**Hand-over after the visit: tote gripper for a robot arm**

The customer is a start-up that builds automated parts stores. They need a gripper for the end of a robot arm that picks plastic storage totes off flat shelves and sets them down again. Two must be working in their first customer's store fourteen weeks after the order. After that they expect about 20 a year.

- **Totes:** full, 624 × 466 × 222 mm, up to 30 kg gross; half-length, 312 × 466 × 197 mm, up to 15 kg. The walls are ribbed and 3 mm thick. The rim stands out 12 mm, with its underside 173 mm above the floor on both. The short ends have a hand grip 84 mm wide. A 400 mm wide tote may follow; leave travel for it.
- **Room:** half totes stand in touching pairs. There is 75 mm free along both long sides and at one short end, and nothing at the other end or underneath. Totes may stand 10 mm out of place.
- **Motion:** the robot lifts with 1 g, and an emergency stop is 1 g in any direction.
- **Safety:** losing air or power must not release a tote. A missed or badly seated tote must be reported.
- **Speed:** grip within 3 s; change tote size within 2 s, without hands.
- **Size:** at most 850 × 700 mm open, 600 mm below the robot's flange, 55 kg.
- **Robot side:** flange ISO 9409-1-100-6-M8. The arm has room for one 8 mm air tube (6 bar) and one M12 cable with 24 V DC and IO-Link class B.
- **Surroundings:** dry and indoors, with carton dust falling from above.
- **Price:** about €22,000 each, with no tooling money up front.

We have our own machining, sheet-metal, welding and printing shops, and regular suppliers for castings, mouldings, extrusions, coatings and automation parts.

# The design

## What a 30 kg tote does at 1 g

Lifting at 1 g doubles the weight: 30 kg × 20 m/s² = 600 N. A stop on the way down asks the same, one on the way up only takes the weight off, and one sideways throws the tote with 300 N. One short end is blocked, so everything that reaches below the rim must come from the other three sides.

I measure x along the full tote from its middle, with the free end at −312 mm, and heights from the tote's floor.

## Holding a tote with one end blocked

| Choice | Option | At the brief's limits | Result |
|---|---|---|---|
| Hold | Squeeze the walls | 600 N / (2 × 0.3 friction) = 1,000 N on a 3 mm wall | Out |
| | Forks underneath | No room | Out |
| | Hooks under the rim | Shape carries the weight | Chosen |
| Two lengths | An arm at each end | The far end is blocked | Out |
| | Side hooks fixed at the half tote's middle | The full tote's centre lies 156 mm beyond them | Out |
| | Side hooks on a carriage | 320 mm of travel | Chosen |
| Drive | Electric spindles | Seven motors and drives for moves between set positions | Out on price |
| | Air cylinders | One valve each | Chosen |

An end arm hooks the free short end. A carriage under the frame holds a side arm and, opposite, a jaw arm. It stands at x = +162 for full totes and −158 for half ones. With a full, evenly loaded tote the end hooks take 600 × 162/468 = 208 N, and the side hook and the jaw 196 N each. A 15 kg half tote rests almost wholly on the side pair, with 150 N each.

## Closing in an order that places the tote

The robot comes down with the tote 11 mm toward the open end arm. That arm's hooks clear the rim by 28.5 mm, so 7.5 mm is left when the tote is 10 mm out.

1. The end arm closes and pushes the tote home. A laser sensor confirms the rim within 4 mm of the end plate.
2. The side arm closes while a ram lowers the jaw. Raised, the jaw's tip is 4 mm above the full tote's rim, so only two arms must be threaded past the tote on the way down.
3. The jaw draws in 32 mm. Its 100 mm stroke closes down to a width of 398 mm.
4. A pad on each of the end and side arms presses the rim onto its hook, after 32 mm on a full tote and 57 mm on a half one. The stroke is 70 mm.

The hooks reach 11.5 mm under the 12 mm rim. The end hooks are two 40 mm pieces, one each side of the hand grip.

Each pad has a nose that goes down inside the tote's wall. Above its 30° slope, 6 mm of upright flank takes the wall's push in a stop. On the slope alone, 300 N × tan 30° = 173 N would lift a pad that is held down with 147 N. Raised, the nose clears a full tote's rim by 18 mm.

## Force at each slide

| Slide | Needs | Has |
|---|---|---|
| Side arm | 300 tote + 124 jaw + 70 for both arms' mass = 494 N | Bore 40: 629 N at 5.5 bar, 572 N at 5 bar |
| End arm | 300 + 45 = 345 N | The same |
| Jaw arm | Draw the tote against the side arm: 300 N × 0.3 friction = 90 N | Bore 25: 124 N at 3 bar |
| Pads | Press the rim down | Bore 25: 147 N at 3 bar |
| Ram | Lift the jaw | Bore 25: 227 N |
| Carriage | Move about 12.5 kg, empty | Bore 32: 442 N |

A bore 32 side arm with the same rod would give 346 N at 5 bar, which is too little. The pads and jaw run at 3 bar to spare the rim.

For the carriage, a rod cylinder is at least 359 mm long. In line behind the driven lug it would make the gripper about 890 mm long, so I use a rodless one. Shock absorbers rated 10 J take ½ × 12.5 × 0.3² + 442 × 0.01 = 5 J.

Floating spools, a floating joint and a fork couple the cylinders, so the guides carry the side loads.

## Plates and guides

All arms run on size 15 profile rails. The highest block moment is in the side arm: 424 N × 0.295 m over two blocks, or 63 N·m each. The supplier must confirm it, and the 300 N that a stop can put across the end pad's guide rods.

The side plate is 8 mm thick. Where its gussets end, beside a window and less the gussets' seats, it sees (424 N × 95 mm + 343 N × 14 mm) / 690 mm³ = 65 MPa. The 343 N are the hook's 196 N and the pad's 147 N.

The frame is 15.88 mm aluminium plate and weighs about 14 kg. In steel it would weigh 40 kg and use up most of the 55 kg. The neck, a 62/40 mm steel tube, sees about 13 MPa in a stop: (300 N × 0.55 m + 450 N × 0.2 m) / 19,300 mm³.

## One tube and one cable up the arm

Only one tube and one cable fit the robot arm, so the valves, regulators and bus node ride on the frame under a sheet shroud that keeps most of the dust off. Eight 4 mm tubes and one cable reach the carriage through a drag chain of 37 mm radius.

The valves have closed centres. Pilot check valves sit in the gripping ports of the three arms and both pads, so a burst tube doesn't open them. The ram carries on its lower end stop. Piston switches report each slide. The jaw's is set where the tote is met, so a missed tote shows.

Each pad has two teachable sensors, on from 27 to 62 mm and from 0 to 48 mm of stroke. Both on means a full tote's rim, the first alone a half tote's, the second alone a raised pad, and neither a missed tote. A single window from 27 to 62 mm would pass a nose that stands on a half tote's wall, at 43 mm. The arms open 0.2 s after the pads show as raised, since a pad may then still have 27 mm to go at 150 mm/s.

## Making 20 a year without tooling

| Pieces | Material | Process and what it asks |
|---|---|---|
| Frame | Aluminium 6061-T6 | Laser-cut plate; rail seats routed, the middle milled |
| Carriage, uprights, gussets | Aluminium 6061-T6 | Laser blanks, faced and milled; inside radii of at least 2.5 mm |
| Top plates, pads, mounts, stop blocks | Aluminium 6061-T6 | Milled from plate or bar |
| Jaw | Aluminium 7075-T6 | Milled, hard anodised |
| Hooks | Stainless steel 304 | Milled, with a key on the back |
| Neck, ring, spools | Steel C45 | Turned, zinc plated |
| Lugs, drive fork, ram link | Steel C45 | Milled, zinc plated |
| Shroud | Aluminium 5052-H32 | Laser-cut, corners rolled, welded, powder coated |
| Inlet brackets | Stainless steel 304 | Laser-cut, two bends |
| Pad facings | Rubber NBR | Laser-cut, glued |

Castings or an extruded frame would need tooling money and weeks the first two units don't have. Rails, cylinders, valves, sensors and chain are catalogue parts.

## Assembly and service

The neck is bolted to the frame, then the end arm's cylinder, the stops and the upper rails. The carriage goes on with its two cylinders fitted. The chain follows, then the lower rails. Each arm is built on the bench and raised onto its blocks, its fork passing over the spool. Pads, rodless cylinder, valves and lines come next.

The shroud halves slide on last, from either end, and twelve screws in open slots hold them. Each flow control has a button that releases trapped air; four are reached through holes in the shroud.

## Against the brief

| Target | Verdict |
|---|---|
| Both tote sizes | Met: the carriage and pad strokes reach both |
| 400 mm wide tote | Travel met (398 mm); jaw switch to be reset, hold to be tested |
| 30 kg, 1 g lift | Side plate met: 65 MPa even in a stop, and twice that at the window's corners, against a yield of about 240 MPa; guide moments and the tote's rim to be tested |
| 1 g stop toward the end or side arm | Cylinders met, 572 N against 494 N. Turning to be tested toward the side arm, which also stands 162 mm beside the full tote's centre: friction at the end arm may have to hold 300 N × 162/468 = 104 N |
| 1 g stop toward the jaw | To be tested: the full tote's centre lies 162 mm beside the side arm, so friction at the end arm must keep it from turning. Straight on, at 3 bar, the side pad's upright flank takes 330 − 124 = 206 N and isn't lifted. A 30° slope there would lift it at 2.5 bar, below which the robot is stopped: 131 N against 123 N |
| 1 g stop toward the blocked end | To be tested: without friction, 300 N on the end pad's upright flank lifts it with 300 N × tan 0° = 0 N, where a 30° slope would lift it with 173 N against 147 N |
| No release without air or power | Check valves and end stops provide it; leakage to be tested |
| Missed or badly seated tote reported | Met for a missed tote, by laser sensor and switches. To be tested for a badly seated one: a nose standing on the wall stops at 240 − 222 = 18 mm on a full tote and 240 − 197 = 43 mm on a half one, short of the 27 and 48 mm from which they count as held. A full tote's rim that lies 5 to 16 mm low would stop the pad before 48 mm too, but it stands against the hook's face, 11.5 mm out of place, which the laser sensor or the jaw's switch reports |
| 75 mm free on three sides | Met up to the rim's height: 62 mm at the jaw, 48 mm at the other two, and 10 mm more with the tote out of place. Above the rim, the jaw arm reaches 79 mm out and the frame 52 mm past a full tote's blocked end; the customer must confirm that nothing stands there |
| 10 mm out of place | Clearances met. Placing not yet met: the end arm pushes the tote 1 to 21 mm toward its blocked end, so a neighbour there must slide or the robot must yield. With no room there, the robot must yield up to 21 mm toward the free end; the customer must confirm that it can |
| Grip in 3 s, change in 2 s | Met at the set speeds: 1.1 s of movement each |
| 850 × 700 × 600 mm | Met: 729 × 602 × 534 mm |
| 55 kg | About 45 kg by estimate; weigh the first |
| Flange, air, cable | Met: six M8 on a 100 mm circle, one 8 mm tube, one 5-pin M12 plug |
| Dry store, carton dust | Shroud and coatings serve it; to be tested. The shroud is open at its four finger holes, at the gauge hole and round the air tube and cable; it needs plugs, a window and split grommets there, which aren't in the model yet |
| Fourteen weeks | Not shown: delivery times and shop hours must be added up; stock material and catalogue parts serve it |
| €22,000, no tooling | Price not costed, which must be done before an order; air drives, laser blanks and catalogue parts serve it. No tooling: met |

I accept three trade-offs. The full tote's far end hangs free, because nothing may reach it. The pads' noses catch a wall only 5.6 mm out of place, so the arms must place the tote first. The chain's lower run has no trough and sags by an estimated 5 mm. One hazard stays open: a pad that sticks less than 27 mm from its top isn't reported, though its nose may still be 9 mm inside a full tote. Before release, each pad needs a further switch at its raised end, and an input for it.

## What still holds up release and delivery

The pads' further switches must be added, and the stops toward the side arm, the jaw and the blocked end, and the pads' sensors, must pass their tests before release, since a tote could fall. The robot's yielding and the room above the rim lie outside the model, but must be settled before delivery.

design.py (build123d, millimetres) builds the pieces and their assembly, and ends with product, the parts list, where each made piece names the folder of its shop programs. Its other words: bodies: what moves as one, the first standing still; joins: how the copies of a body hold; joints: a tree, each at 0 in the pose drawn; stops: copies that meet at the end of a range; loops: pins that close a linkage; cables: drawn only; order: each copy with the way it comes from, and how far; show: about six seconds of the product at work; stands: false if it is held, hung or bolted down; mounted: what a wall, door or bench holds; prop: only held or worked on; part_of: the larger machine; carries: the load of its use; yearly: how many are made in a year; spec: the ratings, loads, sizes and flows of such a product; drives: what moves each axis; tools: tool points with their payload. Part 1 of 4:

FILE: design.py
"""Tote handling gripper for a robot arm: seven air slides under a shrouded frame.

The end arm and the side arm hook the tote's rim and clamp it with a pad each; the jaw arm
draws a serrated jaw against the far side. A carriage sets side arm and jaw arm to the tote's length.
"""
import math
from types import SimpleNamespace

from build123d import *


# ---------------------------------------------------------------- screws, dowels, fits
PITCH = {2: 0.4, 3: 0.5, 4: 0.7, 5: 0.8, 6: 1, 8: 1.25, 12: 1, 16: 1.5}  # M12 and M16 are fine threads
TAP_DRILL = {3: 2.5, 4: 3.3, 5: 4.2, 6: 5, 8: 6.8, 12: 11}
CLEARANCE = {3: 3.4, 4: 4.5, 5: 5.5, 6: 6.6, 8: 9}
COUNTERBORE = {3: 6, 4: 8, 5: 9.5, 6: 11, 8: 14}
SINK = {d: d + 0.4 for d in COUNTERBORE}  # depth of a counterbore
G18, G18_PITCH = 9.728, 0.907  # G1/8 port
DOWEL, PRESS, SLIP = 4, -0.02, 0.02  # a dowel is pressed into one piece and slips into the other
DOWEL_SLOT_L, DOWEL_SLOT_W = 4.8, 4.06  # for the second of two dowels that are drilled in a jig
# A guided cylinder comes with two round dowel holes in each face; the second takes a diamond pin, which gives 0.12 each way toward the first.
DIAMOND_D, DIAMOND_LAND, DIAMOND_W, DIAMOND_TIP = 3.95, 1, 2.6, 0.6  # its head: over the lands, a land, from point to point, the lead-in
LEAD_IN = 0.4  # chamfer at dowel holes and bores
SEAT_PLAY = 0.1  # of a rail, block, gusset, mount or key in its seat
CORNER = 2.5  # smallest milled inside radius
OUTWARD = {"+x": (1, 0, 0), "-x": (-1, 0, 0), "+y": (0, 1, 0), "-y": (0, -1, 0), "+z": (0, 0, 1), "-z": (0, 0, -1)}


def facing(way, points):
    """Places on a face that looks that way; their z axis points out of it."""
    return [Plane(origin=p, z_dir=OUTWARD[way]).location for p in points]


def over(points, z):
    return facing("+z", [(x, y, z) for x, y in points])


def under(points, z=0):
    return facing("-z", [(x, y, z) for x, y in points])


def row(count, pitch, middle=0):
    return [middle + (k - (count - 1) / 2) * pitch for k in range(count)]


def grid(dx, dy, x=0, y=0):
    return [(u, v) for u in row(2, dx, x) for v in row(2, dy, y)]


def circle_of(count, d, start=0):
    angles = [math.radians(start + 360 * k / count) for k in range(count)]
    return [(d / 2 * math.cos(a), d / 2 * math.sin(a)) for a in angles]


# ---------------------------------------------------------------- the tote
# The long tote only; the half-length one that the gripper also takes is left out
TOTE_L, TOTE_W, TOTE_H, TOTE_R = 624, 466, 222, 15
LOW_TOTE_H = 197  # the half-length one's rim
TOTE_RIB, TOTE_CORNER_RIB, TOTE_RECESS, TOTE_WALL, TOTE_FOOT = 2.5, 6, 12, 3, 6
LEDGE_Z = 173  # underside of the rim's lowest flange, which the lips carry
TOTE_BAND_Z, TOTE_TIE_Z, HANDLE_W, HANDLE_Z = 200, 105, 84, 187
TOTE_RIBS_X, TOTE_RIBS_Y = (87.5, 241, 278), (87.5, 206)  # full height, each side of the middle
TOTE_WEBS_X, TOTE_WEBS_Y = (42, 164), (42, 146)  # in the rim only

# ---------------------------------------------------------------- profile rail guides, size 15, low long block
RAIL_W, RAIL_H, RAIL_WAIST, RAIL_PITCH, RAIL_HEAD, RAIL_SINK = 15, 15, 11, 60, 7.5, 5.3
GUIDE_H, BLOCK_GAP, BLOCK_W, BLOCK_STEEL, BLOCK_CAP, BLOCK_WIPER = 24, 4.3, 34, 50, 8.5, 2
BLOCK_L = BLOCK_STEEL + 2 * (BLOCK_CAP + BLOCK_WIPER)
BLOCK_ALONG, BLOCK_ACROSS, BLOCK_TAP = 34, 26, 6
NIPPLE_Z, NIPPLE_L = 19, 5
WIPER_SCREWS, WIPER_SCREW_Z, WIPER_SCREW, WIPER_HEAD, WIPER_HEAD_H = row(2, 24), 12, 2.5, 5, 1.3
BLOCK_LAND, BLOCK_RELIEF_L, BLOCK_RELIEF = 9, 44, 1  # a block's ground side face, and the relief below it
CAP_GRIP, CAP_WALL = 4, 1.2  # of the clip on an arm rail's outer end
RAIL_SEAT, BLOCK_SEAT = 2, 1  # depth of the milled seats
LONG_RAIL, ARM_RAIL, JAW_RAIL, RAM_RAIL = 500, 120, 210, 176
RAIL_HOLES = {LONG_RAIL: row(9, RAIL_PITCH), ARM_RAIL: row(2, RAIL_PITCH, -9), JAW_RAIL: row(4, RAIL_PITCH), RAM_RAIL: row(3, RAIL_PITCH, 4)}

# ---------------------------------------------------------------- strokes
CARRIAGE_STROKE, ARM_STROKE, JAW_STROKE, PAD_STROKE, RAM_STROKE = 320, 40, 100, 70, 80  # the jaw closes on totes 398 to 498 wide

# ---------------------------------------------------------------- levels above the tote's floor
FRAME_Z, FRAME_T = 522, 15.88  # 5/8 inch tooling plate
FRAME_TOP = FRAME_Z + FRAME_T
CARRIAGE_T, TOP_T, PLATE_T = 11, 9, 8
UPPER_FACE = FRAME_Z + RAIL_SEAT - GUIDE_H  # mounting face of the upper blocks
CARRIAGE_Z = UPPER_FACE + BLOCK_SEAT - CARRIAGE_T
LOWER_FACE = CARRIAGE_Z + RAIL_SEAT - GUIDE_H
END_TOP = UPPER_FACE + BLOCK_SEAT - TOP_T  # top edges of the uprights
SIDE_TOP = LOWER_FACE + BLOCK_SEAT - TOP_T
TIP_Z = 146

# ---------------------------------------------------------------- neck: ISO 9409-1-100-6-M8 at the top
# The robot's flange has the same 63 H7 recess, so a ring centres the two. Dowel and screws come with the robot.
FLANGE_D, FLANGE_T, FLANGE_CIRCLE, FLANGE_RECESS, RECESS_DEEP, FLANGE_DOWEL = 125, 11, 100, 63, 5, 8
NECK_D, NECK_H, NECK_CONE, NECK_EDGE = 62, 142, 6, 0.5
NECK_BORE, FOOT_T, SPIGOT_D, SPIGOT_H, SPIGOT_PLAY = 40, 12, 50, 5, 0.04
RING_H, RING_PLAY, RING_CHAMFER = 9, 0.03, 0.8
FLANGE_HOLES, FLANGE_PIN = circle_of(6, FLANGE_CIRCLE, 30), circle_of(1, FLANGE_CIRCLE)
FOOT_HOLES, FOOT_PIN = circle_of(6, FLANGE_CIRCLE), circle_of(1, FLANGE_CIRCLE, 90)

# ---------------------------------------------------------------- frame and shroud
FRAME_L, FRAME_W, FRAME_R = 720, 572, 22.5
RAIL_Y = 261
SHROUD_T, LID_T, SHROUD_H, SEAM, LID_PLAY = 1.52, 2.28, 107, 1.2, 0.05
COLLAR_D, COLLAR_T, COLLAR_TOP = 80, 4, SHROUD_H - LID_T - FRAME_T  # of the neck; the lids lie on it
SLOT_W, SLOT_H, SLOTS_X, SLOTS_Y = 6, 11.5, (31, 280), (-195, 195)  # each takes a button screw
NECK_HOLE, INLET_HOLE, INLET_Y = 66, 30, 82  # openings in the lids' seam
GAUGE_HOLE, FINGER_HOLE = 30, 16  # in the lids, over the gauge and over four release buttons
FRAME_WINDOWS = [(-335, -245, -232, -85), (95, 335, -65, 55), (100, 335, -235, -180), (250, 335, 85, 140)]  # x0, x1, y0, y1
WINDOW_R = 12
SHROUD_HOLES = [
    *[at for way, side in (("+y", 1), ("-y", -1)) for at in facing(way, [(s * x, side * FRAME_W / 2, FRAME_T / 2) for s in (-1, 1) for x in SLOTS_X])],
    *[at for way, side in (("+x", 1), ("-x", -1)) for at in facing(way, [(side * FRAME_L / 2, y, FRAME_T / 2) for y in SLOTS_Y])],
]

# ---------------------------------------------------------------- end arm and side arm
# An arm's own axes: x across, y inward from the upright's inner face, z up.
CARRIAGE_X = 162
END_ARM = Pos(-TOTE_L / 2, 0, 0) * Rot(0, 0, -90)
SIDE_ARM = Pos(CARRIAGE_X, -TOTE_W / 2, 0)
ARM_W, ARM_RAILS, ARM_BLOCK_Y, ARM_RAIL_Y = 154, row(2, 106), 34, 13
TOP_BACK, TOP_FRONT, TOP_CHAMFER = -PLATE_T - 2, 72, 4
TOP_SCREWS, TOP_DOWELS = row(3, 42), row(2, 44)  # along the upright's top edge
EDGE_TAP, EDGE_PIN = 11, 7  # depth of threads and dowels in a plate's edge
GUSSETS, GUSSET_SEAT = row(2, 112), 1
GUSSET_L, GUSSET_H, GUSSET_TIP, GUSSET_NOSE = 63, 192, 9, 9
GUSSET_WEB, GUSSET_WINDOW_L, GUSSET_WINDOW_H = 13, 49, 135
GUSSET_SCREWS, GUSSET_TOP_SCREWS, GUSSET_TAP = [7 + 43 * k for k in range(5)], (24, 54), 16.5
UPPER_WINDOW_W, UPPER_WINDOW_H, UPPER_WINDOW_DROP = 46, 64, 38
LOWER_WINDOW_W, LOWER_WINDOW_TOP, SIDE_WINDOW_H, END_WINDOW_H, PLATE_WINDOW_R = 63, 271, 79, 48, 5
SIDE_TIP_W, TAPER_FROM, TAPER_TO = 130, 302, 261
FLARE_R, FLARE_Z, FLARE_W, FOOT_W, FOOT_Z = 24, 239, 236, 284, 211
LIP_D, LIP_H, LIP_ENTRY, LIP_CHAMFER = TOTE_RECESS - 0.5, LEDGE_Z - TIP_Z, 1.5, 4
LIP_SCREW_Z, LIP_PITCH, KEY_W, KEY_H = 161.5, 7.75, 13, 1.5
SIDE_LIP_SCREWS, END_LIP_SCREWS, END_LIP_L = row(16, LIP_PITCH), row(5, LIP_PITCH), 40
END_LIPS = row(2, FOOT_W - END_LIP_L)  # one each side of the tote's handle

# guided cylinder 25 x 70 and its pad
CLAMP_BORE, CLAMP_W, CLAMP_D, CLAMP_H, CLAMP_Z = 25, 88, 38, 106, 283
GUIDE_RODS, GUIDE_ROD_D, GUIDE_ROD_OUT, CLAMP_ROD_D = row(2, 60), 16, 28, 12
TOOL_W, TOOL_D, TOOL_T, TOOL_GAP = 86, 34, 8, 9
CLAMP_SCREWS_X, CLAMP_SCREWS_Z, CLAMP_SINK, CLAMP_PIN = row(2, 33), (17, 54), 6, 4.5
CLAMP_PORT_X, CLAMP_PORTS_Z, CLAMP_GROOVES = -26, (9, 100), row(2, 16)
CHANNEL_W, CHANNEL_DEEP = 9, 2  # the front grooves lie in channels, which cut into the counterbores
PAD_W, PAD_BACK, PAD_FRONT, PAD_T = 134, 1, 39, 26
PAD_TOP = CLAMP_Z - TOOL_GAP - TOOL_T
REBATE_Y, REBATE_H, NOSE_H, NOSE_ANGLE = 16, 16, 8, 30  # the nose goes down inside the tote's wall; between its slope and the facing, 6 of upright flank
FACING_L, FACING_W, FACING_T, FACING_Y = 124, 11, 2, 8
PAD_SCREWS, PAD_SINK = [(x, CLAMP_D / 2) for x in row(2, 30)], 21  # their counterbores notch the nose
PAD_DOWELS, PAD_PIN = [(x, 31) for x in row(2, 76)], 6
PAD_SHANK_D = 5  # of the pad's diamond pin: wider than the tool plate's through hole, so the plate shuts it in

# ---------------------------------------------------------------- compact cylinders, ISO 21287
# Bore 25 moves the jaw arm and the ram. Bore 40 holds the end arm and the side arm shut in an emergency stop.
SLIM = SimpleNamespace(bore=25, rod=10, flats=9, nose=6, width=39.5, land=22, lobe=5.5, cover=6, grooves=row(2, 15),
                       holes=26, screw=5, tap=10, port=5, port_at=6, port_tap=5)
STOUT = SimpleNamespace(bore=40, rod=12, flats=10, nose=7, width=54.5, land=34, lobe=7, cover=9, grooves=row(2, 23),
                        holes=38, screw=6, tap=12, port=G18, port_at=8.2, port_tap=6.5)
PISTON_T, ROD_STUD, ROD_TAP = 27, 16, 14  # the slim rod ends in an M8 stud, the stout one in an M8 hole
GROOVE_D, GROOVE_MOUTH, GROOVE_DEEP = 4, 2.8, 2.6
RAM_NOSE = 30  # rod's shoulder before the body, rod in; the ram's rod is ordered longer
NUT_GAP, NUT_T = 1, 4
SPOOL_D, SPOOL_BODY, SPOOL_NECK_D, SPOOL_NECK, SPOOL_HEAD, SPOOL_TAP = 14, 22, 7, 8.4, 5, 14
SPOOL_FLATS, SPOOL_FLAT_L = 12, 8
ARM_SPOOL_BODY, ARM_SPOOL_FLAT_L, ARM_SPOOL_STUD, RELIEF_D, RELIEF_L = 8, 6, 12, 6, 2.5
FORK_T, FORK_W, FORK_ROOM_W, FORK_ROOM_L = 8, 9, 20, 7  # the T-slot in which a spool floats, by 1 each way
JAW_REACH = SLIM.nose + NUT_GAP + NUT_T + SPOOL_BODY + (SPOOL_NECK - FORK_T) / 2  # cylinder's face to the fork, rod in
ARM_REACH = STOUT.nose + ARM_SPOOL_BODY + (SPOOL_NECK - FORK_T) / 2
MOUNT_T, MOUNT_AXIS, MOUNT_BORE, MOUNT_SCREWS, MOUNT_GRIP, MOUNT_TAP = 12, 28, 18, row(2, 16), 5.6, 12
MOUNT_SEAT = RAIL_SEAT  # a mount stands in a milled seat, which points its cylinder along the rails
SWITCH_L, SWITCH_SENSES, GRUB_X, GRUB_L = 20, 8, 14, 4  # a piston switch, its sensing point and its grub screw, from its lead
WINDOW_SWITCH_L = 25
# flow controls: thread and its length, hexagon, body, height of the tube's axis, reach of its collar, height, side of a check valve's pilot port
SMALL_ELBOW = SimpleNamespace(thread=5, deep=4, flats=8, body=10.5, axis=10, reach=14, height=26, pilot=1)
LARGE_ELBOW = SimpleNamespace(thread=G18, deep=6, flats=13, body=14, axis=12, reach=19, height=30, pilot=-1)
BUTTON_D, BUTTON_H = 5, 2  # it lets out the air that is shut in the cylinder
TUBE, WIDE_TUBE, SUPPLY_TUBE, LEAD, TRUNK = 4, 6, 8, 2.5, 5  # polyurethane tubes; sensor leads of 3 cores; trunks of 12, the supply's of 5


def cylinder_length(size, stroke):
    return stroke + PISTON_T + 2 * size.cover


ARM_CYLINDER_L = cylinder_length(STOUT, ARM_STROKE)

# ---------------------------------------------------------------- carriage and what hangs under it
CARRIAGE_W, CARRIAGE_L, CARRIAGE_CHAMFER, CARRIAGE_BLOCKS = 134, 570, 8, row(2, 76)
SIDE_FORK_Y, NOTCH_W = 17, 58  # the side arm's top plate reaches round its cylinder
SIDE_CYLINDER_Y = SIDE_FORK_Y + ARM_REACH - TOTE_W / 2  # its front face
JAW_CYLINDER_Y, JAW_AXIS = -89, 24  # its rear face; its axis under the carriage
JAW_CYLINDER_END = JAW_CYLINDER_Y + cylinder_length(SLIM, JAW_STROKE)
JAW_MOUNT_T, JAW_MOUNT_SCREWS = 10, row(2, 10)
CYLINDER_FOOT_TOP, CYLINDER_FOOT_TIP, CYLINDER_FOOT_H, CYLINDER_FOOT_SCREWS = 52, 36, 16, row(2, 12)
FOOT_TRAVEL = 4  # the foot's screws stand in slots, which take up the tolerance of the cylinder's length
LUG_X, LUG_Y, LUG_POST, LUG_W, LUG_H, LUG_FOOT_L, LUG_FOOT_T, LUG_FILLET = -8.5, 145, 27, 30, 84, 58, 5, 5
LUG_SCREWS, LUG_DOWELS, LUG_DOWEL_X, LUG_CHAMFER = row(2, 15), row(2, 16), 25, 2
# The drive fork pushes the lug along, and leaves it free across and up and down
DRIVE_T, DRIVE_H, DRIVE_LAP, DRIVE_FLOAT, DRIVE_PLAY, DRIVE_SCREWS = 10, 36, 10, 2, 0.2, row(2, 20)
END_LUG_Y, END_LUG_T, END_LUG_W, END_LUG_STEP, END_LUG_SCREWS = 49, 20, 28, 11, row(2, 17)
END_LUG_AXIS = FRAME_TOP + MOUNT_AXIS - END_TOP - TOP_T
END_CYLINDER_X = -TOTE_L / 2 + END_LUG_Y + END_LUG_T / 2 + ARM_REACH + ARM_CYLINDER_L  # its rear face
HOSE_HOLE_Y, HOSE_RECESS_D = 22, 28  # seat of a grommet 20 x 15 x 3
RUBBER_GROMMET_HOLE = 20  # hole in the panel
RUBBER_GROMMET_T = 3  # panel thickness
RUBBER_GROMMET_BORE = 15  # bore, for the cable
RUBBER_GROMMET_OD = 25  # flange diameter
RUBBER_GROMMET_F = 2  # flange thickness, each side
RUBBER_GROMMET_H = 7  # height over all
RUBBER_GROMMET_SKIN = 0  # skin that closes the bore at the outer face, 0 if open

# ---------------------------------------------------------------- jaw arm; x from the carriage's middle, y from the upright's inner face
UPRIGHT_Y = 302
JAW_ARM = Pos(CARRIAGE_X, UPRIGHT_Y, 0)
UPRIGHT_LEFT, UPRIGHT_STEP, UPRIGHT_RIGHT, UPRIGHT_SHORT, UPRIGHT_LONG, UPRIGHT_R = -44, 2, 72, 124, 214, 5
ROUND_WINDOWS, ROUND_WINDOW_D = grid(54, 47, 18, -54.5), 31
JAW_X, JAW_RAIL_Y, JAW_BLOCK_Y = 36, 177, -73
JAW_FORK_Y = JAW_CYLINDER_END + JAW_STROKE + JAW_REACH - UPRIGHT_Y
JAW_TOP_NOSE, JAW_TOP_SHOULDER = -14, -86  # the top plate's corner is cut off from this x to this y
JAW_TOP_SCREWS, JAW_TOP_DOWELS = row(3, 44, 12), row(2, 44, 12)
BRACE_X, BRACE_L, BRACE_H, BRACE_NOSE = 66, 102, 155, 5
BRACE_WEB, BRACE_WINDOW_L, BRACE_WINDOW_H = 15, 77, 114
BRACE_SCREWS, BRACE_TOP_SCREWS = [8 + 45 * k for k in range(4)], (26, 84)
RAM_BLOCK_Z, RAM_RAIL_Z, RAM_CYLINDER_X, RAM_CYLINDER_Y = 296, 254, -13, -20
JAW_BACK = BLOCK_SEAT - GUIDE_H
JAW_W, JAW_T, JAW_L, TOOTH_PITCH, TOOTH_DEEP, TEETH = 18, 14, 130, 4.6, 2, 21
TOE_W, TOE_R, JAW_TAP = 90, 8, 7.5  # the toe is a lip like the others; it lies opposite the side lip, under a web of the rim
JOINT_D, JOINT_BODY, JOINT_L, JOINT_STUD = 26, 24, 28, 20  # floating joint M8
LINK_Z = SIDE_TOP - cylinder_length(SLIM, RAM_STROKE) - RAM_STROKE - RAM_NOSE - NUT_GAP - NUT_T - JOINT_L
LINK_T, LINK_POST_H, LINK_POST_W, LINK_EYE, LINK_SCREWS, LINK_SCREW_Y = 8, 23, 12, 22, (6, 17), 5.6
CLIP_D, CLIP_BORE, CLIP_W, CLIP_T, CLIP_REACH = 13, 10.5, 9, 1.5, 14  # two clips hold the ram's lines
CLIP_X, CARRIAGE_CLIP_Y, JAW_CLIP_Y = -38, 78, -77

# strokes at which the tote is gripped
PAD_TO_RIM = PAD_TOP - PAD_T + REBATE_H - FACING_T - TOTE_H
PAD_TO_LOW_RIM = PAD_TO_RIM + TOTE_H - LOW_TOTE_H
JAW_TO_TOTE = UPRIGHT_Y + JAW_BACK - JAW_T - TOTE_W / 2

# ---------------------------------------------------------------- under the shroud
RODLESS_L, RODLESS_W, RODLESS_H, RODLESS_CAP, RODLESS_BORE, TABLE_L, TABLE_T = 570, 52, 50, 24, 32, 140, 14
RODLESS_X = CARRIAGE_X + LUG_X - CARRIAGE_STROKE / 2
RODLESS_Y = LUG_Y + LUG_W / 2 + DRIVE_FLOAT + DRIVE_T + TABLE_T + RODLESS_W / 2
RODLESS_AXIS, RODLESS_PORTS_X = RODLESS_H / 2, row(2, RODLESS_L - RODLESS_CAP)
RODLESS_SCREWS, RODLESS_GRIP = grid(RODLESS_L - RODLESS_CAP, 38), 35
STOP_T, STOP_W, STOP_H, STOP_AXIS, STOP_SCREWS, STOP_Y, STOP_OUT = 16, 34, 32, 18, row(2, 22), 142, 18
ABSORBER_L, STRIKE = 62, (CARRIAGE_STROKE + LUG_POST) / 2
STOP_XS = row(2, 2 * (STRIKE + STOP_OUT) + STOP_T, RODLESS_X)
TERMINAL_Y, TERMINAL_D, TERMINAL_H, TERMINAL_LEFT, TERMINAL_RIGHT, NODE_L, NODE_H, EAR_L, EAR_T = -220, 60, 32, -180, 74, 65, 46, 12, 6
# The terminal's supply duct is shut between its two zones, and each zone is fed from its own end.
CLAMP_ZONE, SLIDE_ZONE = ("end pad", "side pad", "jaw arm"), ("side arm", "ram", "end arm", "carriage")
STATIONS = {axis: 40 - 16 * k for k, axis in enumerate(CLAMP_ZONE + SLIDE_ZONE)}
OUTLETS_Z, AIR_Z, SLIDE_FEED_X, CLAMP_FEED_X = (13, 23), 18, -100, 62
SILENCERS, CLAMP_FEED_Y, CLAMP_SWITCH_Y = [(SLIDE_FEED_X + 20, 0), (CLAMP_FEED_X, 2)], 18, -18
NODE_SOCKETS, NODE_ROWS = row(3, 20, TERMINAL_LEFT + NODE_L / 2), (12, -18)  # three M12 in front, the middle one the IO-Link port; two M8 behind
TERMINAL_SCREWS = grid(TERMINAL_RIGHT - TERMINAL_LEFT + EAR_L, 40, (TERMINAL_LEFT + TERMINAL_RIGHT) / 2)
REGULATORS, REGULATOR_W, REGULATOR_H, REGULATOR_SCREWS = [(-135, -INLET_Y), (-205, -INLET_Y)], 40, 36, [(-15, -15), (15, 15)]
DUMP_AT, GAUGE_X, COIL_W, COIL_L, COIL_H = (-70, -INLET_Y), -6, 22, 26, 30  # the dump valve has a regulator's body
BOX_L, BOX_W, BOX_H, BOX_SOCKETS, BOX_SCREWS = 130, 22, 16, row(8, 13), row(2, 116)
FRAME_BOX, CARRIAGE_BOX = Pos(-140, 85, FRAME_TOP), Pos(CARRIAGE_X - 56, -22.5, CARRIAGE_Z) * Rot(0, 0, -90) * Rot(180, 0, 0)
UNION_L = 16
SENSOR_AT, SENSOR_L, SENSOR_OUT = (4 - TOTE_L / 2, 90), 50, 4  # it sees the rim only if that lies within 4 of the end plate
SENSOR_SET = 380  # it switches between the lower rim and the floor; its beam passes between the end arm's top plate and its lip
SHEET_T, SHEET_R = 1.9, 2
INLET_W, INLET_H, INLET_TAB, INLET_FOOT, INLET_SCREWS, PANEL_HOLE = 36, 68, 20, 24, row(2, 20), 16.3
INLETS = [Pos(0, y, FRAME_TOP) for y in (-INLET_Y, INLET_Y)]
INLET_FEET = [(INLET_TAB + INLET_FOOT * 2 / 3, y) for y in INLET_SCREWS]

# drag chain: five links make its bend
CHAIN_X, CHAIN_Y, CHAIN_W, CHAIN_H, CHAIN_PITCH, CHAIN_SIDE = 230, -121, 47, 20, 23, 4
CHAIN_LOWER, CHAIN_BEND, CHAIN_UPPER, CHAIN_END, CHAIN_FLOOR = 2, 5, 7, 20, 4.5  # links in each run; the end connectors
CHAIN_TURN, CHAIN_PLAY, CHAIN_PIN, CHAIN_BAR = 180 / CHAIN_BEND, 2, 7, 9  # degrees at each pin; pin; cross bar
CHAIN_SAG = 0.25  # degrees that a pin gives backward: the lower run carries itself and the bend
CHAIN_SHELF, CHAIN_LAYER, LANE_PITCH = 1.2, 3.3, 5.5  # a shelf parts the lines into two layers
CHAIN_R = CHAIN_PITCH / 2 / math.sin(math.radians(CHAIN_TURN / 2))
CHAIN_Z = CARRIAGE_Z + RAIL_SEAT - CHAIN_H / 2
CHAIN_SCREWS, CHAIN_SCREW_X = row(2, 24), -12
CHAIN_FIXED_X = CHAIN_X + (CHAIN_LOWER - CHAIN_UPPER) * CHAIN_PITCH + CHAIN_SCREW_X
RISER_L, RISER_T = 13, CHAIN_Z + 2 * CHAIN_R - CHAIN_H / 2 - FRAME_TOP

FRAME_SLOTS = [  # for the carriage's lug, the end arm's lug and tubes, and the chain
    (RODLESS_X - STRIKE - 8, RODLESS_X + STRIKE + 8, LUG_Y - 19, LUG_Y + 19),
    (-TOTE_L / 2 - ARM_STROKE + 12, -TOTE_L / 2 + END_LUG_Y + 18, -19, 19),
    (122, 328, CHAIN_Y - 28, CHAIN_Y + 28),
]
SLOT_R = 6

# ---------------------------------------------------------------- features
DOWN = (Align.CENTER, Align.CENTER, Align.MAX)
UP = (Align.CENTER, Align.CENTER, Align.MIN)


def bore(d, depth):
    Cylinder(d / 2, depth, align=DOWN, mode=Mode.SUBTRACT)


def tapped(d, depth, blind=False):
    """A thread at its major diameter; a blind one has two pitches of drilled hole under it."""
    bore(d, depth)
    if blind:
        bore(TAP_DRILL[d], depth + 2 * PITCH[d])


def counterbored(d, depth, sink=None):
    bore(CLEARANCE[d], depth)
    bore(COUNTERBORE[d], sink or SINK[d])


def reamed(d, depth):
    bore(d, depth)
    Cone(d / 2, d / 2 + LEAD_IN, LEAD_IN, align=DOWN, mode=Mode.SUBTRACT)


def slab(x0, x1, y0, y1, z0, z1, mode=Mode.ADD):
    with Locations(((x0 + x1) / 2, (y0 + y1) / 2, (z0 + z1) / 2)):
        Box(abs(x1 - x0), abs(y1 - y0), abs(z1 - z0), mode=mode)


def opening(x0, x1, y0, y1, radius, mode=Mode.SUBTRACT):
    with Locations(((x0 + x1) / 2, (y0 + y1) / 2)):
        RectangleRounded(abs(x1 - x0), abs(y1 - y0), radius, mode=mode)


def hexagon(flats, z0, z1, mode=Mode.ADD):
    with BuildSketch(Plane.XY.offset(z0)) as outline:
        RegularPolygon(flats / 2, 6, major_radius=False)
    extrude(outline.sketch, amount=z1 - z0, mode=mode)


def turned(*profile):
    """Revolves (diameter, z) points about the z axis."""
    with BuildSketch(Plane.XZ) as section:
        with BuildLine():
            Polyline(*[(d / 2, z) for d, z in profile], close=True)
        make_face()
    revolve(section.sketch, Axis.Z)


def outline_of(*points):
    """A sketch inside these corners."""
    with BuildSketch() as sketch:
        with BuildLine():
            Polyline(*points, close=True)
        make_face()
    face = sketch.face()
    return face if face.normal_at().Z > 0 else -face


def corners_at(sketch, *points):
    return [v for v in sketch.vertices() if any(math.dist((v.X, v.Y), p) < 0.01 for p in points)]


def rail_seat(length):
    SlotCenterToCenter(length, RAIL_W + SEAT_PLAY)


def mount_seat(size, thickness, rotation=0):
    SlotCenterToCenter(size.width, thickness + SEAT_PLAY, rotation=rotation)


def block_holes(x, y):
    """The four screws of a block that runs along y."""
    return grid(BLOCK_ACROSS, BLOCK_ALONG, x, y)


# ---------------------------------------------------------------- neck, frame, shroud
def make_neck():
    under_flange = NECK_H - FLANGE_T
    spigot, under_collar = SPIGOT_D - SPIGOT_PLAY, COLLAR_TOP - COLLAR_T
    with BuildPart() as neck:
        turned((NECK_BORE, -SPIGOT_H), (spigot - 2, -SPIGOT_H), (spigot, 1 - SPIGOT_H), (spigot, 0), (FLANGE_D, 0),
               (FLANGE_D, FOOT_T), (NECK_D + 2 * NECK_CONE, FOOT_T), (NECK_D, FOOT_T + NECK_CONE),
               (NECK_D, under_collar), (COLLAR_D, under_collar), (COLLAR_D, COLLAR_TOP), (NECK_D, COLLAR_TOP),
               (NECK_D, under_flange - NECK_CONE), (NECK_D + 2 * NECK_CONE, under_flange), (FLANGE_D, under_flange),
               (FLANGE_D, NECK_H), (FLANGE_RECESS + 2 * NECK_EDGE, NECK_H), (FLANGE_RECESS, NECK_H - NECK_EDGE),
               (FLANGE_RECESS, NECK_H - RECESS_DEEP), (NECK_BORE, NECK_H - RECESS_DEEP))
        chamfer(neck.edges().filter_by(GeomType.CIRCLE).filter_by(lambda edge: round(2 * edge.radius) in (FLANGE_D, COLLAR_D)), NECK_EDGE)
        with Locations(*over(FLANGE_HOLES, NECK_H)):
            bore(CLEARANCE[8], FLANGE_T)
        with Locations(*over(FLANGE_PIN, NECK_H)):
            reamed(FLANGE_DOWEL, FLANGE_T)
        with Locations(*under(FOOT_HOLES)):
            tapped(8, FOOT_T)
        with Locations(*under(FOOT_PIN)):
            reamed(FLANGE_DOWEL + PRESS, FOOT_T)
    return neck.part


def make_centring_ring():
    d = FLANGE_RECESS - RING_PLAY
    with BuildPart() as ring:
        turned((NECK_BORE, 0), (d - 2 * RING_CHAMFER, 0), (d, RING_CHAMFER), (d, RING_H - RING_CHAMFER), (d - 2 * RING_CHAMFER, RING_H), (NECK_BORE, RING_H))
    return ring.part


def plan(place, points):
    """Where points of a placed piece lie, seen from above."""
    return [((place * Pos(*p)).position.X, (place * Pos(*p)).position.Y) for p in points]


ARM_RAIL_HOLES = [(x, ARM_RAIL_Y + y) for x in ARM_RAILS for y in RAIL_HOLES[ARM_RAIL]]
END_MOUNT_HOLES = [(END_CYLINDER_X + MOUNT_T / 2, y) for y in MOUNT_SCREWS]
STOP_HOLES = [(x, STOP_Y + y) for x in STOP_XS for y in STOP_SCREWS]
FRAME_M4 = [
    *[(x, y) for y in (-RAIL_Y, RAIL_Y) for x in RAIL_HOLES[LONG_RAIL]], *plan(END_ARM, ARM_RAIL_HOLES),
    *[(x + u, y + v) for x, y in (DUMP_AT, *REGULATORS) for u, v in REGULATOR_SCREWS], *plan(FRAME_BOX, [(x, 0) for x in BOX_SCREWS]),
    *[(CHAIN_FIXED_X, CHAIN_Y + y) for y in CHAIN_SCREWS],
]
FRAME_M5 = [
    *[(RODLESS_X + x, RODLESS_Y + y) for x, y in RODLESS_SCREWS], *[(x, TERMINAL_Y + y) for x, y in TERMINAL_SCREWS],
    *[p for inlet in INLETS for p in plan(inlet, INLET_FEET)],
]


def frame_outline():
    with BuildSketch() as outline:
        RectangleRounded(FRAME_L, FRAME_W, FRAME_R)
        for window in FRAME_WINDOWS:
            opening(*window, WINDOW_R)
        for slot in FRAME_SLOTS:
            opening(*slot, SLOT_R)
    return outline.sketch


def make_frame():
    with BuildPart() as frame:
        extrude(frame_outline(), amount=FRAME_T)
        with BuildSketch():
            with Locations((0, -RAIL_Y), (0, RAIL_Y)):
                rail_seat(LONG_RAIL)
            with Locations(*plan(END_ARM, [(x, ARM_RAIL_Y) for x in ARM_RAILS])):
                rail_seat(ARM_RAIL)
        extrude(amount=RAIL_SEAT, mode=Mode.SUBTRACT)
        with BuildSketch(Plane.XY.offset(FRAME_T)):
            with Locations((END_CYLINDER_X + MOUNT_T / 2, 0)):
                mount_seat(STOUT, MOUNT_T, 90)
        extrude(amount=-MOUNT_SEAT, mode=Mode.SUBTRACT)
        with Locations(*over([(0, 0)], FRAME_T)):
            reamed(SPIGOT_D, FRAME_T)
        with Locations(*under(FOOT_HOLES)):
            counterbored(8, FRAME_T)
        with Locations(*over(FOOT_PIN, FRAME_T)):
            reamed(FLANGE_DOWEL + SLIP, FRAME_T)
        with Locations(*under(END_MOUNT_HOLES + STOP_HOLES)):
            counterbored(5, FRAME_T, FRAME_T - MOUNT_GRIP)
        for d, points in ((4, FRAME_M4), (5, FRAME_M5), (12, [SENSOR_AT])):
            with Locations(*under(points)):
                tapped(d, FRAME_T)
        with Locations(*SHROUD_HOLES):
            tapped(5, EDGE_TAP, blind=True)
    return frame.part


def make_shroud_wall():
    """Half of the shroud's skirt; its open slots go over the screws in the frame's edge."""
    with BuildPart() as wall:
        with BuildSketch():
            RectangleRounded(FRAME_L + 2 * SHROUD_T, FRAME_W + 2 * SHROUD_T, FRAME_R + SHROUD_T)
            RectangleRounded(FRAME_L, FRAME_W, FRAME_R, mode=Mode.SUBTRACT)
            split(bisect_by=Plane.YZ.offset(SEAM / 2))
        extrude(amount=SHROUD_H)
        for plane, places in ((Plane.XZ, SLOTS_X), (Plane.YZ, SLOTS_Y)):
            with BuildSketch(plane):
                with Locations(*[(u, 0) for u in places]):
                    SlotOverall(2 * SLOT_H, SLOT_W, rotation=90)
            extrude(amount=FRAME_L, both=True, mode=Mode.SUBTRACT)
    return wall.part


def lid(side, fingers, gauges=()):
    """The half of the shroud's top on that side of the seam."""
    with BuildPart() as half:
        with BuildSketch():
            RectangleRounded(FRAME_L - 2 * LID_PLAY, FRAME_W - 2 * LID_PLAY, FRAME_R - LID_PLAY)
            Circle(NECK_HOLE / 2, mode=Mode.SUBTRACT)
            for d, points in ((INLET_HOLE, [(0, -INLET_Y), (0, INLET_Y)]), (FINGER_HOLE, fingers), (GAUGE_HOLE, gauges)):
                for point in points:
                    with Locations(point):
                        Circle(d / 2, mode=Mode.SUBTRACT)
            split(bisect_by=Plane.YZ.offset(side * SEAM / 2), keep=Keep.TOP if side > 0 else Keep.BOTTOM)
        extrude(amount=LID_T)
    return half.part


def make_shroud_lid():
    return lid(1, [(RODLESS_X + RODLESS_PORTS_X[1], RODLESS_Y)])


def make_service_lid():
    end_ports = [(END_CYLINDER_X - z, 0) for z in (STOUT.port_at, ARM_CYLINDER_L - STOUT.port_at)]
    return lid(-1, [(RODLESS_X + RODLESS_PORTS_X[0], RODLESS_Y), *end_ports], [(DUMP_AT[0] + GAUGE_X, DUMP_AT[1])])


# ---------------------------------------------------------------- carriage
CARRIAGE_BLOCK_HOLES = [p for x in CARRIAGE_BLOCKS for y in (-RAIL_Y, RAIL_Y) for p in grid(BLOCK_ALONG, BLOCK_ACROSS, x, y)]
SIDE_MOUNT_HOLES = [(x, SIDE_CYLINDER_Y - MOUNT_T / 2) for x in MOUNT_SCREWS]
JAW_MOUNT_HOLES = [(x, JAW_CYLINDER_Y - JAW_MOUNT_T / 2) for x in JAW_MOUNT_SCREWS]
FOOT_SLOTS = [(x, JAW_CYLINDER_END + JAW_MOUNT_T / 2) for x in CYLINDER_FOOT_SCREWS]
CARRIAGE_LUG_HOLES = [(LUG_X, LUG_Y + y) for y in LUG_SCREWS]
CARRIAGE_LUG_PINS = [(LUG_X + LUG_DOWEL_X, LUG_Y + y) for y in LUG_DOWELS]
CARRIAGE_M4 = [
    *[(x, y - TOTE_W / 2) for x, y in ARM_RAIL_HOLES], *[(JAW_X, JAW_RAIL_Y + y) for y in RAIL_HOLES[JAW_RAIL]],
    *plan(Pos(-CARRIAGE_X, 0) * CARRIAGE_BOX, [(x, 0) for x in BOX_SCREWS]),
    *[(CHAIN_X - CARRIAGE_X + CHAIN_SCREW_X, CHAIN_Y + y) for y in CHAIN_SCREWS], (CLIP_X, CARRIAGE_CLIP_Y),
]


def make_carriage():
    with BuildPart() as carriage:
        with BuildSketch() as outline:
            Rectangle(CARRIAGE_W, CARRIAGE_L)
            chamfer(outline.vertices(), CARRIAGE_CHAMFER)
        extrude(amount=CARRIAGE_T)
        with Locations(*over([(0, -RAIL_Y), (0, RAIL_Y)], CARRIAGE_T)):
            Box(CARRIAGE_W, BLOCK_W + SEAT_PLAY, BLOCK_SEAT, align=DOWN, mode=Mode.SUBTRACT)
        with BuildSketch():
            with Locations(*[Pos(x, ARM_RAIL_Y - TOTE_W / 2 - RAIL_W) * Rot(0, 0, 90) for x in ARM_RAILS]):
                rail_seat(ARM_RAIL + 2 * RAIL_W)
            with Locations(Pos(JAW_X, JAW_RAIL_Y + RAIL_W) * Rot(0, 0, 90)):
                rail_seat(JAW_RAIL + 2 * RAIL_W)
            opening(CHAIN_X - CARRIAGE_X - CHAIN_END - 4, CARRIAGE_W, CHAIN_Y - CHAIN_W / 2 - 0.5, CHAIN_Y + CHAIN_W / 2 + 0.5, 5, Mode.ADD)
        extrude(amount=RAIL_SEAT, mode=Mode.SUBTRACT)
        with BuildSketch():
            with Locations((0, SIDE_CYLINDER_Y - MOUNT_T / 2)):
                mount_seat(STOUT, MOUNT_T)
            with Locations((0, JAW_CYLINDER_Y - JAW_MOUNT_T / 2)):
                mount_seat(SLIM, JAW_MOUNT_T)
        extrude(amount=MOUNT_SEAT, mode=Mode.SUBTRACT)
        for width, depth in ((CLEARANCE[5], CARRIAGE_T), (COUNTERBORE[5], SINK[5])):
            with BuildSketch(Plane.XY.offset(CARRIAGE_T)):
                with Locations(*FOOT_SLOTS):
                    SlotCenterToCenter(FOOT_TRAVEL, width, rotation=90)
            extrude(amount=-depth, mode=Mode.SUBTRACT)
        with Locations(*under(CARRIAGE_BLOCK_HOLES)):
            counterbored(4, CARRIAGE_T, RAIL_SEAT + SINK[4])  # some of the heads lie above the lower rails
        with Locations(*under(CARRIAGE_LUG_HOLES)):
            counterbored(6, CARRIAGE_T)
        with Locations(*under(CARRIAGE_M4)):
            tapped(4, CARRIAGE_T)
        for d, points in ((5, SIDE_MOUNT_HOLES), (4, JAW_MOUNT_HOLES)):
            with Locations(*over(points, CARRIAGE_T)):
                counterbored(d, CARRIAGE_T)
        with Locations(*over(CARRIAGE_LUG_PINS, CARRIAGE_T)):
            reamed(DOWEL + PRESS, CARRIAGE_T)
    return carriage.part


def make_carriage_lug():
    """Stands on the carriage and reaches up through the frame into the drive fork."""
    left, right = -LUG_POST / 2, LUG_POST / 2
    with BuildPart() as lug:
        with BuildSketch(Plane.XZ) as profile:
            add(outline_of((left, 0), (left + LUG_FOOT_L, 0), (left + LUG_FOOT_L, LUG_FOOT_T), (right, LUG_FOOT_T), (right, LUG_H), (left, LUG_H)))
            fillet(corners_at(profile, (right, LUG_FOOT_T)), LUG_FILLET)
            chamfer(corners_at(profile, (left, LUG_H), (right, LUG_H)), LUG_CHAMFER)
        extrude(amount=LUG_W / 2, both=True)
        with Locations(*under([(0, y) for y in LUG_SCREWS])):
            tapped(6, 14, blind=True)
        with Locations(*under([(LUG_DOWEL_X, y) for y in LUG_DOWELS])):
            reamed(DOWEL + SLIP, LUG_FOOT_T)
    return lug.part


DRIVE_HOLES = over([(0, y) for y in DRIVE_SCREWS], DRIVE_T)


def make_drive_fork():
    """Its back lies on z = 0, on the rodless cylinder's table."""
    gap, tip = LUG_POST + DRIVE_PLAY, DRIVE_T + DRIVE_FLOAT + DRIVE_LAP
    with BuildPart() as fork:
        Box(gap + 2 * DRIVE_T, DRIVE_H, tip, align=UP)
        slab(-gap / 2, gap / 2, -DRIVE_H, DRIVE_H, DRIVE_T, tip, Mode.SUBTRACT)
        with Locations(*DRIVE_HOLES):
            counterbored(6, DRIVE_T)
    return fork.part


def make_end_lug():
    """Stands on the end arm; the spool of its cylinder drops into the fork."""
    top = END_LUG_AXIS + SPOOL_D / 2
    with BuildPart() as lug:
        slab(-END_LUG_W / 2, END_LUG_W / 2, -END_LUG_T / 2, END_LUG_T / 2, 0, top)
        slab(-END_LUG_W / 2, END_LUG_W / 2, -END_LUG_T / 2, END_LUG_T / 2 - FORK_T, END_LUG_AXIS - END_LUG_STEP, top, Mode.SUBTRACT)
        with BuildSketch(Plane.XZ):
            with Locations((0, top)):
                SlotCenterToCenter(SPOOL_D, FORK_W, rotation=90)
                Rectangle(FORK_W * 0.85, FORK_W * 0.85, rotation=45)  # lead-in
        extrude(amount=END_LUG_T, both=True, mode=Mode.SUBTRACT)
        with Locations(*under([(x, 0) for x in END_LUG_SCREWS])):
            tapped(5, EDGE_TAP, blind=True)
        with Locations(*under([(0, 0)])):
            reamed(DOWEL + PRESS, EDGE_PIN)
    return lug.part


def mount_holes(size, axis, thickness):
    return over(grid(size.holes, size.holes, 0, axis), thickness)


def mount(size, axis, thickness, base_screws, d, tap):
    """Holds a compact cylinder by an end face, which lies on z = 0; what is below y = 0 stands in the seat."""
    with BuildSketch() as outline:
        with Locations((0, -MOUNT_SEAT)):
            Rectangle(size.width, MOUNT_SEAT + axis + size.width / 2, align=(Align.CENTER, Align.MIN))
        fillet(outline.vertices().group_by(Axis.Y)[-1], TOP_CHAMFER)
    extrude(outline.sketch, amount=thickness)
    with Locations(*mount_holes(size, axis, thickness)):
        counterbored(size.screw, thickness)
    with Locations(*facing("-y", [(x, -MOUNT_SEAT, thickness / 2) for x in base_screws])):
        tapped(d, tap, blind=True)


def make_cylinder_mount():
    """For the end arm's cylinder by its rear, and for the side arm's by its front, with the rod through it."""
    with BuildPart() as block:
        mount(STOUT, MOUNT_AXIS, MOUNT_T, MOUNT_SCREWS, 5, MOUNT_TAP)
        with Locations((0, MOUNT_AXIS, MOUNT_T)):
            bore(MOUNT_BORE, MOUNT_T)
    return block.part


def make_jaw_mount():
    with BuildPart() as block:
        mount(SLIM, JAW_AXIS, JAW_MOUNT_T, JAW_MOUNT_SCREWS, 4, EDGE_TAP)
    return block.part


FOOT_SCREWS = [(x, JAW_AXIS - SLIM.holes / 2) for x in row(2, SLIM.holes)]


def make_cylinder_foot():
    """Steadies the jaw cylinder's front face, above the rod."""
    with BuildPart() as foot:
        extrude(outline_of((-CYLINDER_FOOT_TOP / 2, 0), (CYLINDER_FOOT_TOP / 2, 0), (CYLINDER_FOOT_TIP / 2, CYLINDER_FOOT_H), (-CYLINDER_FOOT_TIP / 2, CYLINDER_FOOT_H)), amount=JAW_MOUNT_T)
        with Locations(*over(FOOT_SCREWS, JAW_MOUNT_T)):
            bore(CLEARANCE[5], JAW_MOUNT_T)
        with Locations(*facing("-y", [(x, 0, JAW_MOUNT_T / 2) for x in CYLINDER_FOOT_SCREWS])):
            tapped(5, MOUNT_TAP, blind=True)
    return foot.part


def make_stop_block():
    with BuildPart() as block:
        with BuildSketch() as outline:
            Rectangle(STOP_W, STOP_H, align=(Align.CENTER, Align.MIN))
            chamfer(outline.vertices().group_by(Axis.Y)[-1], TOP_CHAMFER)
        extrude(amount=STOP_T)
        with Locations(*over([(0, STOP_AXIS)], STOP_T)):
            tapped(12, STOP_T)
        with Locations(*facing("-y", [(x, 0, STOP_T / 2) for x in STOP_SCREWS])):
            tapped(5, MOUNT_TAP, blind=True)
    return block.part


def spool(body, flat_l, *start):
    """Floats in a T-slot, so that the piston rod takes no side load. Its profile begins at the rod's end."""
    neck_end = body + SPOOL_NECK
    end = neck_end + SPOOL_HEAD
    turned(*start, (SPOOL_D - 1, 0), (SPOOL_D, 0.5), (SPOOL_D, body), (SPOOL_NECK_D, body), (SPOOL_NECK_D, neck_end),
           (SPOOL_D, neck_end), (SPOOL_D, end - 0.5), (SPOOL_D - 1, end), (0, end))
    for side in (-1, 1):  # spanner flats
        slab(side * SPOOL_FLATS / 2, side * SPOOL_D, -SPOOL_D, SPOOL_D, 0, flat_l, Mode.SUBTRACT)


def make_spool():
    """Screws onto the jaw cylinder's stud."""
    with BuildPart() as part:
        spool(SPOOL_BODY, SPOOL_FLAT_L, (0, 0))
        with Locations(*under([(0, 0)])):
            tapped(8, SPOOL_TAP, blind=True)
    return part.part


def make_arm_spool():
    """Screws into an arm cylinder's rod, up to its shoulder."""
    with BuildPart() as part:
        spool(ARM_SPOOL_BODY, ARM_SPOOL_FLAT_L, (0, -ARM_SPOOL_STUD), (RELIEF_D, -ARM_SPOOL_STUD), (8, (8 - RELIEF_D) / 2 - ARM_SPOOL_STUD),
              (8, -RELIEF_L), (RELIEF_D, -RELIEF_L), (RELIEF_D, 0))
    return part.part


# ---------------------------------------------------------------- end arm and side arm
ARM_BLOCK_HOLES = [p for x in ARM_RAILS for p in block_holes(x, ARM_BLOCK_Y)]
ARM_TOP_HOLES = [*[(x, -PLATE_T / 2) for x in TOP_SCREWS], *[(x, y) for x in GUSSETS for y in GUSSET_TOP_SCREWS]]
ARM_TOP_PINS = [(x, -PLATE_T / 2) for x in TOP_DOWELS]


def top_plate(outline, seats, blocks, screws, pins):
    """An arm's top plate: seats and screws for the blocks above, screws and dowels for the upright below."""
    extrude(outline, amount=TOP_T)
    with Locations(*over([(x, 0) for x in seats], TOP_T)):
        Box(BLOCK_W + SEAT_PLAY, 2 * ARM_W, BLOCK_SEAT, align=DOWN, mode=Mode.SUBTRACT)
    with Locations(*under(blocks)):
        counterbored(4, TOP_T)
    with Locations(*over(screws, TOP_T)):
        counterbored(4, TOP_T, BLOCK_SEAT + SINK[4])
    with Locations(*under(pins[:1])):
        reamed(DOWEL + SLIP, TOP_T)
    with BuildSketch() as slot:
        with Locations(pins[1]):
            SlotOverall(DOWEL_SLOT_L, DOWEL_SLOT_W)
    extrude(slot.sketch, amount=TOP_T, mode=Mode.SUBTRACT)


def arm_top_outline():
    with BuildSketch() as outline:
        with Locations((0, TOP_BACK)):
            Rectangle(ARM_W, TOP_FRONT - TOP_BACK, align=(Align.CENTER, Align.MIN))
        chamfer(outline.vertices(), TOP_CHAMFER)
    return outline.sketch


def t_slot(y, way):
    """Cuts a spool's fork, which begins at y and runs that way, and the room for its head behind it."""
    with Locations((0, y + way * FORK_T / 2)):
        Rectangle(FORK_W, 2 * FORK_T, mode=Mode.SUBTRACT)
    opening(-FORK_ROOM_W / 2, FORK_ROOM_W / 2, y + way * FORK_T, y + way * (FORK_T + FORK_ROOM_L), CORNER)


def make_side_top_plate():
    with BuildSketch() as outline:
        add(arm_top_outline())
        opening(-NOTCH_W / 2, NOTCH_W / 2, SIDE_FORK_Y, 2 * TOP_FRONT, CORNER)
        t_slot(SIDE_FORK_Y, -1)
    with BuildPart() as plate:
        top_plate(outline.sketch, ARM_RAILS, ARM_BLOCK_HOLES, ARM_TOP_HOLES, ARM_TOP_PINS)
    return plate.part

def make_end_top_plate():
    with BuildPart() as plate:
        top_plate(arm_top_outline(), ARM_RAILS, ARM_BLOCK_HOLES, ARM_TOP_HOLES, ARM_TOP_PINS)
        with Locations(*under([(x, END_LUG_Y) for x in END_LUG_SCREWS])):
            counterbored(5, TOP_T)
        with Locations(*over([(0, END_LUG_Y)], TOP_T)):
            reamed(DOWEL + SLIP, TOP_T)
        with Locations(*over([(0, HOSE_HOLE_Y)], TOP_T)):
            bore(RUBBER_GROMMET_HOLE, TOP_T)
            bore(HOSE_RECESS_D, TOP_T - RUBBER_GROMMET_T)
    return plate.part


# An upright lies with its inner face on z = 0 and its top edge on y = 0.
def upright(outline, gussets, gusset_h, gusset_screws, top_screws, top_dowels):
    extrude(outline, amount=PLATE_T)
    with BuildSketch() as seats:
        with Locations(*[(x, 0) for x in gussets]):
            SlotCenterToCenter(2 * gusset_h, PLATE_T + SEAT_PLAY, rotation=90)
    extrude(seats.sketch, amount=GUSSET_SEAT, mode=Mode.SUBTRACT)
    with Locations(*over([(x, -y) for x in gussets for y in gusset_screws], PLATE_T)):
        counterbored(4, PLATE_T)
    with Locations(*facing("+y", [(x, 0, PLATE_T / 2) for x in top_screws])):
        tapped(4, EDGE_TAP, blind=True)
    with Locations(*facing("+y", [(x, 0, PLATE_T / 2) for x in top_dowels])):
        reamed(DOWEL + PRESS, EDGE_PIN)


def plate_windows(top, lower_h):
    opening(-UPPER_WINDOW_W / 2, UPPER_WINDOW_W / 2, -UPPER_WINDOW_DROP, -UPPER_WINDOW_DROP - UPPER_WINDOW_H, PLATE_WINDOW_R)
    opening(-LOWER_WINDOW_W / 2, LOWER_WINDOW_W / 2, LOWER_WINDOW_TOP - top, LOWER_WINDOW_TOP - top - lower_h, PLATE_WINDOW_R)


def clamp_and_lip_seats(top, lip_screws):
    """Threads and dowel holes for the guided cylinder; key groove and threads for the lips."""
    with Locations(*over([(x, CLAMP_Z + z - top) for x in CLAMP_SCREWS_X for z in CLAMP_SCREWS_Z], PLATE_T)):
        tapped(5, PLATE_T)
    with Locations(*under([(0, CLAMP_Z + z - top) for z in CLAMP_SCREWS_Z])):
        reamed(DOWEL + PRESS, CLAMP_PIN)
    with Locations((0, LIP_SCREW_Z - top, 0)):
        Box(FOOT_W, KEY_W + SEAT_PLAY, KEY_H + SEAT_PLAY, align=UP, mode=Mode.SUBTRACT)
    with Locations(*over([(x, LIP_SCREW_Z - top) for x in lip_screws], PLATE_T)):
        tapped(3, PLATE_T)


def make_side_plate():
    half = [(ARM_W / 2, SIDE_TOP), (ARM_W / 2, TAPER_FROM), (SIDE_TIP_W / 2, TAPER_TO), (SIDE_TIP_W / 2, TIP_Z)]
    with BuildSketch() as outline:
        add(outline_of(*[(x, z - SIDE_TOP) for x, z in half], *[(-x, z - SIDE_TOP) for x, z in half[::-1]]))
        fillet(corners_at(outline, *[(x, TAPER_TO - SIDE_TOP) for x in row(2, SIDE_TIP_W)]), FLARE_R)
        plate_windows(SIDE_TOP, SIDE_WINDOW_H)
    with BuildPart() as plate:
        upright(outline.sketch, GUSSETS, GUSSET_H, GUSSET_SCREWS, TOP_SCREWS, TOP_DOWELS)
        clamp_and_lip_seats(SIDE_TOP, SIDE_LIP_SCREWS)
    return plate.part


def make_end_plate():
    half = [(ARM_W / 2, END_TOP), (ARM_W / 2, FLARE_Z), (FLARE_W / 2, FLARE_Z), (FOOT_W / 2, FOOT_Z), (FOOT_W / 2, TIP_Z)]
    with BuildSketch() as outline:
        add(outline_of(*[(x, z - END_TOP) for x, z in half], *[(-x, z - END_TOP) for x, z in half[::-1]]))
        fillet(corners_at(outline, *[(x, FLARE_Z - END_TOP) for x in row(2, ARM_W)]), FLARE_R)
        plate_windows(END_TOP, END_WINDOW_H)
    with BuildPart() as plate:
        upright(outline.sketch, GUSSETS, GUSSET_H, GUSSET_SCREWS, TOP_SCREWS, TOP_DOWELS)
        clamp_and_lip_seats(END_TOP, [x + u for x in END_LIPS for u in END_LIP_SCREWS])
    return plate.part


def gusset(length, height, nose, web, window_l, window_h, back_screws, top_screws, tap):
    """A triangle with a window; its back edge sits in the upright's seat, its top edge lies on y = 0."""
    with BuildSketch() as window:
        add(outline_of((web, -web), (window_l, -web), (web, -window_h)))
        fillet(window.vertices(), CORNER)
    with BuildPart() as part:
        with BuildSketch():
            add(outline_of((-GUSSET_SEAT, 0), (length, 0), (length, -nose), (GUSSET_TIP, -height), (-GUSSET_SEAT, -height)))
            add(window.sketch, mode=Mode.SUBTRACT)
        extrude(amount=PLATE_T)
        with Locations(*facing("-x", [(-GUSSET_SEAT, -y, PLATE_T / 2) for y in back_screws]), *facing("+y", [(x, 0, PLATE_T / 2) for x in top_screws])):
            tapped(4, tap, blind=True)
    return part.part


def make_gusset():
    return gusset(GUSSET_L, GUSSET_H, GUSSET_NOSE, GUSSET_WEB, GUSSET_WINDOW_L, GUSSET_WINDOW_H, GUSSET_SCREWS, GUSSET_TOP_SCREWS, GUSSET_TAP)


def lip(length, screws):
    """Its back lies on z = 0, its screws on y = 0; a key takes the tote's weight off them."""
    top, bottom = LEDGE_Z - LIP_SCREW_Z, TIP_Z - LIP_SCREW_Z
    with BuildPart() as part:
        slab(-length / 2, length / 2, bottom, top, 0, LIP_D)
        chamfer(part.edges().group_by(Axis.Z)[-1].sort_by(Axis.Y)[-1], LIP_ENTRY)
        chamfer(part.edges().group_by(Axis.Z)[-1].sort_by(Axis.Y)[0], LIP_CHAMFER)
        Box(length, KEY_W, KEY_H, align=DOWN)
        with Locations(*over([(x, 0) for x in screws], LIP_D)):
            counterbored(3, LIP_D + KEY_H)
    return part.part


def make_side_lip():
    return lip(SIDE_TIP_W, SIDE_LIP_SCREWS)


def make_end_lip():
    return lip(END_LIP_L, END_LIP_SCREWS)


def make_pad():
    """Its rebate presses the rim onto the lip; its nose keeps the wall from sliding off, with an upright flank that the wall can't wedge up."""
    nose = REBATE_Y + NOSE_H * math.tan(math.radians(NOSE_ANGLE))
    with BuildPart() as pad:
        with BuildSketch() as outline:
            with Locations((0, PAD_BACK)):
                Rectangle(PAD_W, PAD_FRONT - PAD_BACK, align=(Align.CENTER, Align.MIN))
            chamfer(outline.vertices().group_by(Axis.Y)[-1], TOP_CHAMFER)
        extrude(amount=PAD_T)
        with BuildSketch(Plane.YZ):
            add(outline_of((0, 0), (nose, 0), (REBATE_Y, NOSE_H), (REBATE_Y, REBATE_H), (0, REBATE_H)))
        extrude(amount=PAD_W, both=True, mode=Mode.SUBTRACT)
        with Locations(*under(PAD_SCREWS)):
            counterbored(5, PAD_T, PAD_SINK)
        for hole, d in zip(over(PAD_DOWELS, PAD_T), (DOWEL, PAD_SHANK_D)):
            with Locations(hole):
                reamed(d + PRESS, PAD_PIN)
    return pad.part


def make_pad_facing():
    with BuildPart() as strip:
        with BuildSketch():
            RectangleRounded(FACING_L, FACING_W, 2)
        extrude(amount=FACING_T)
    return strip.part
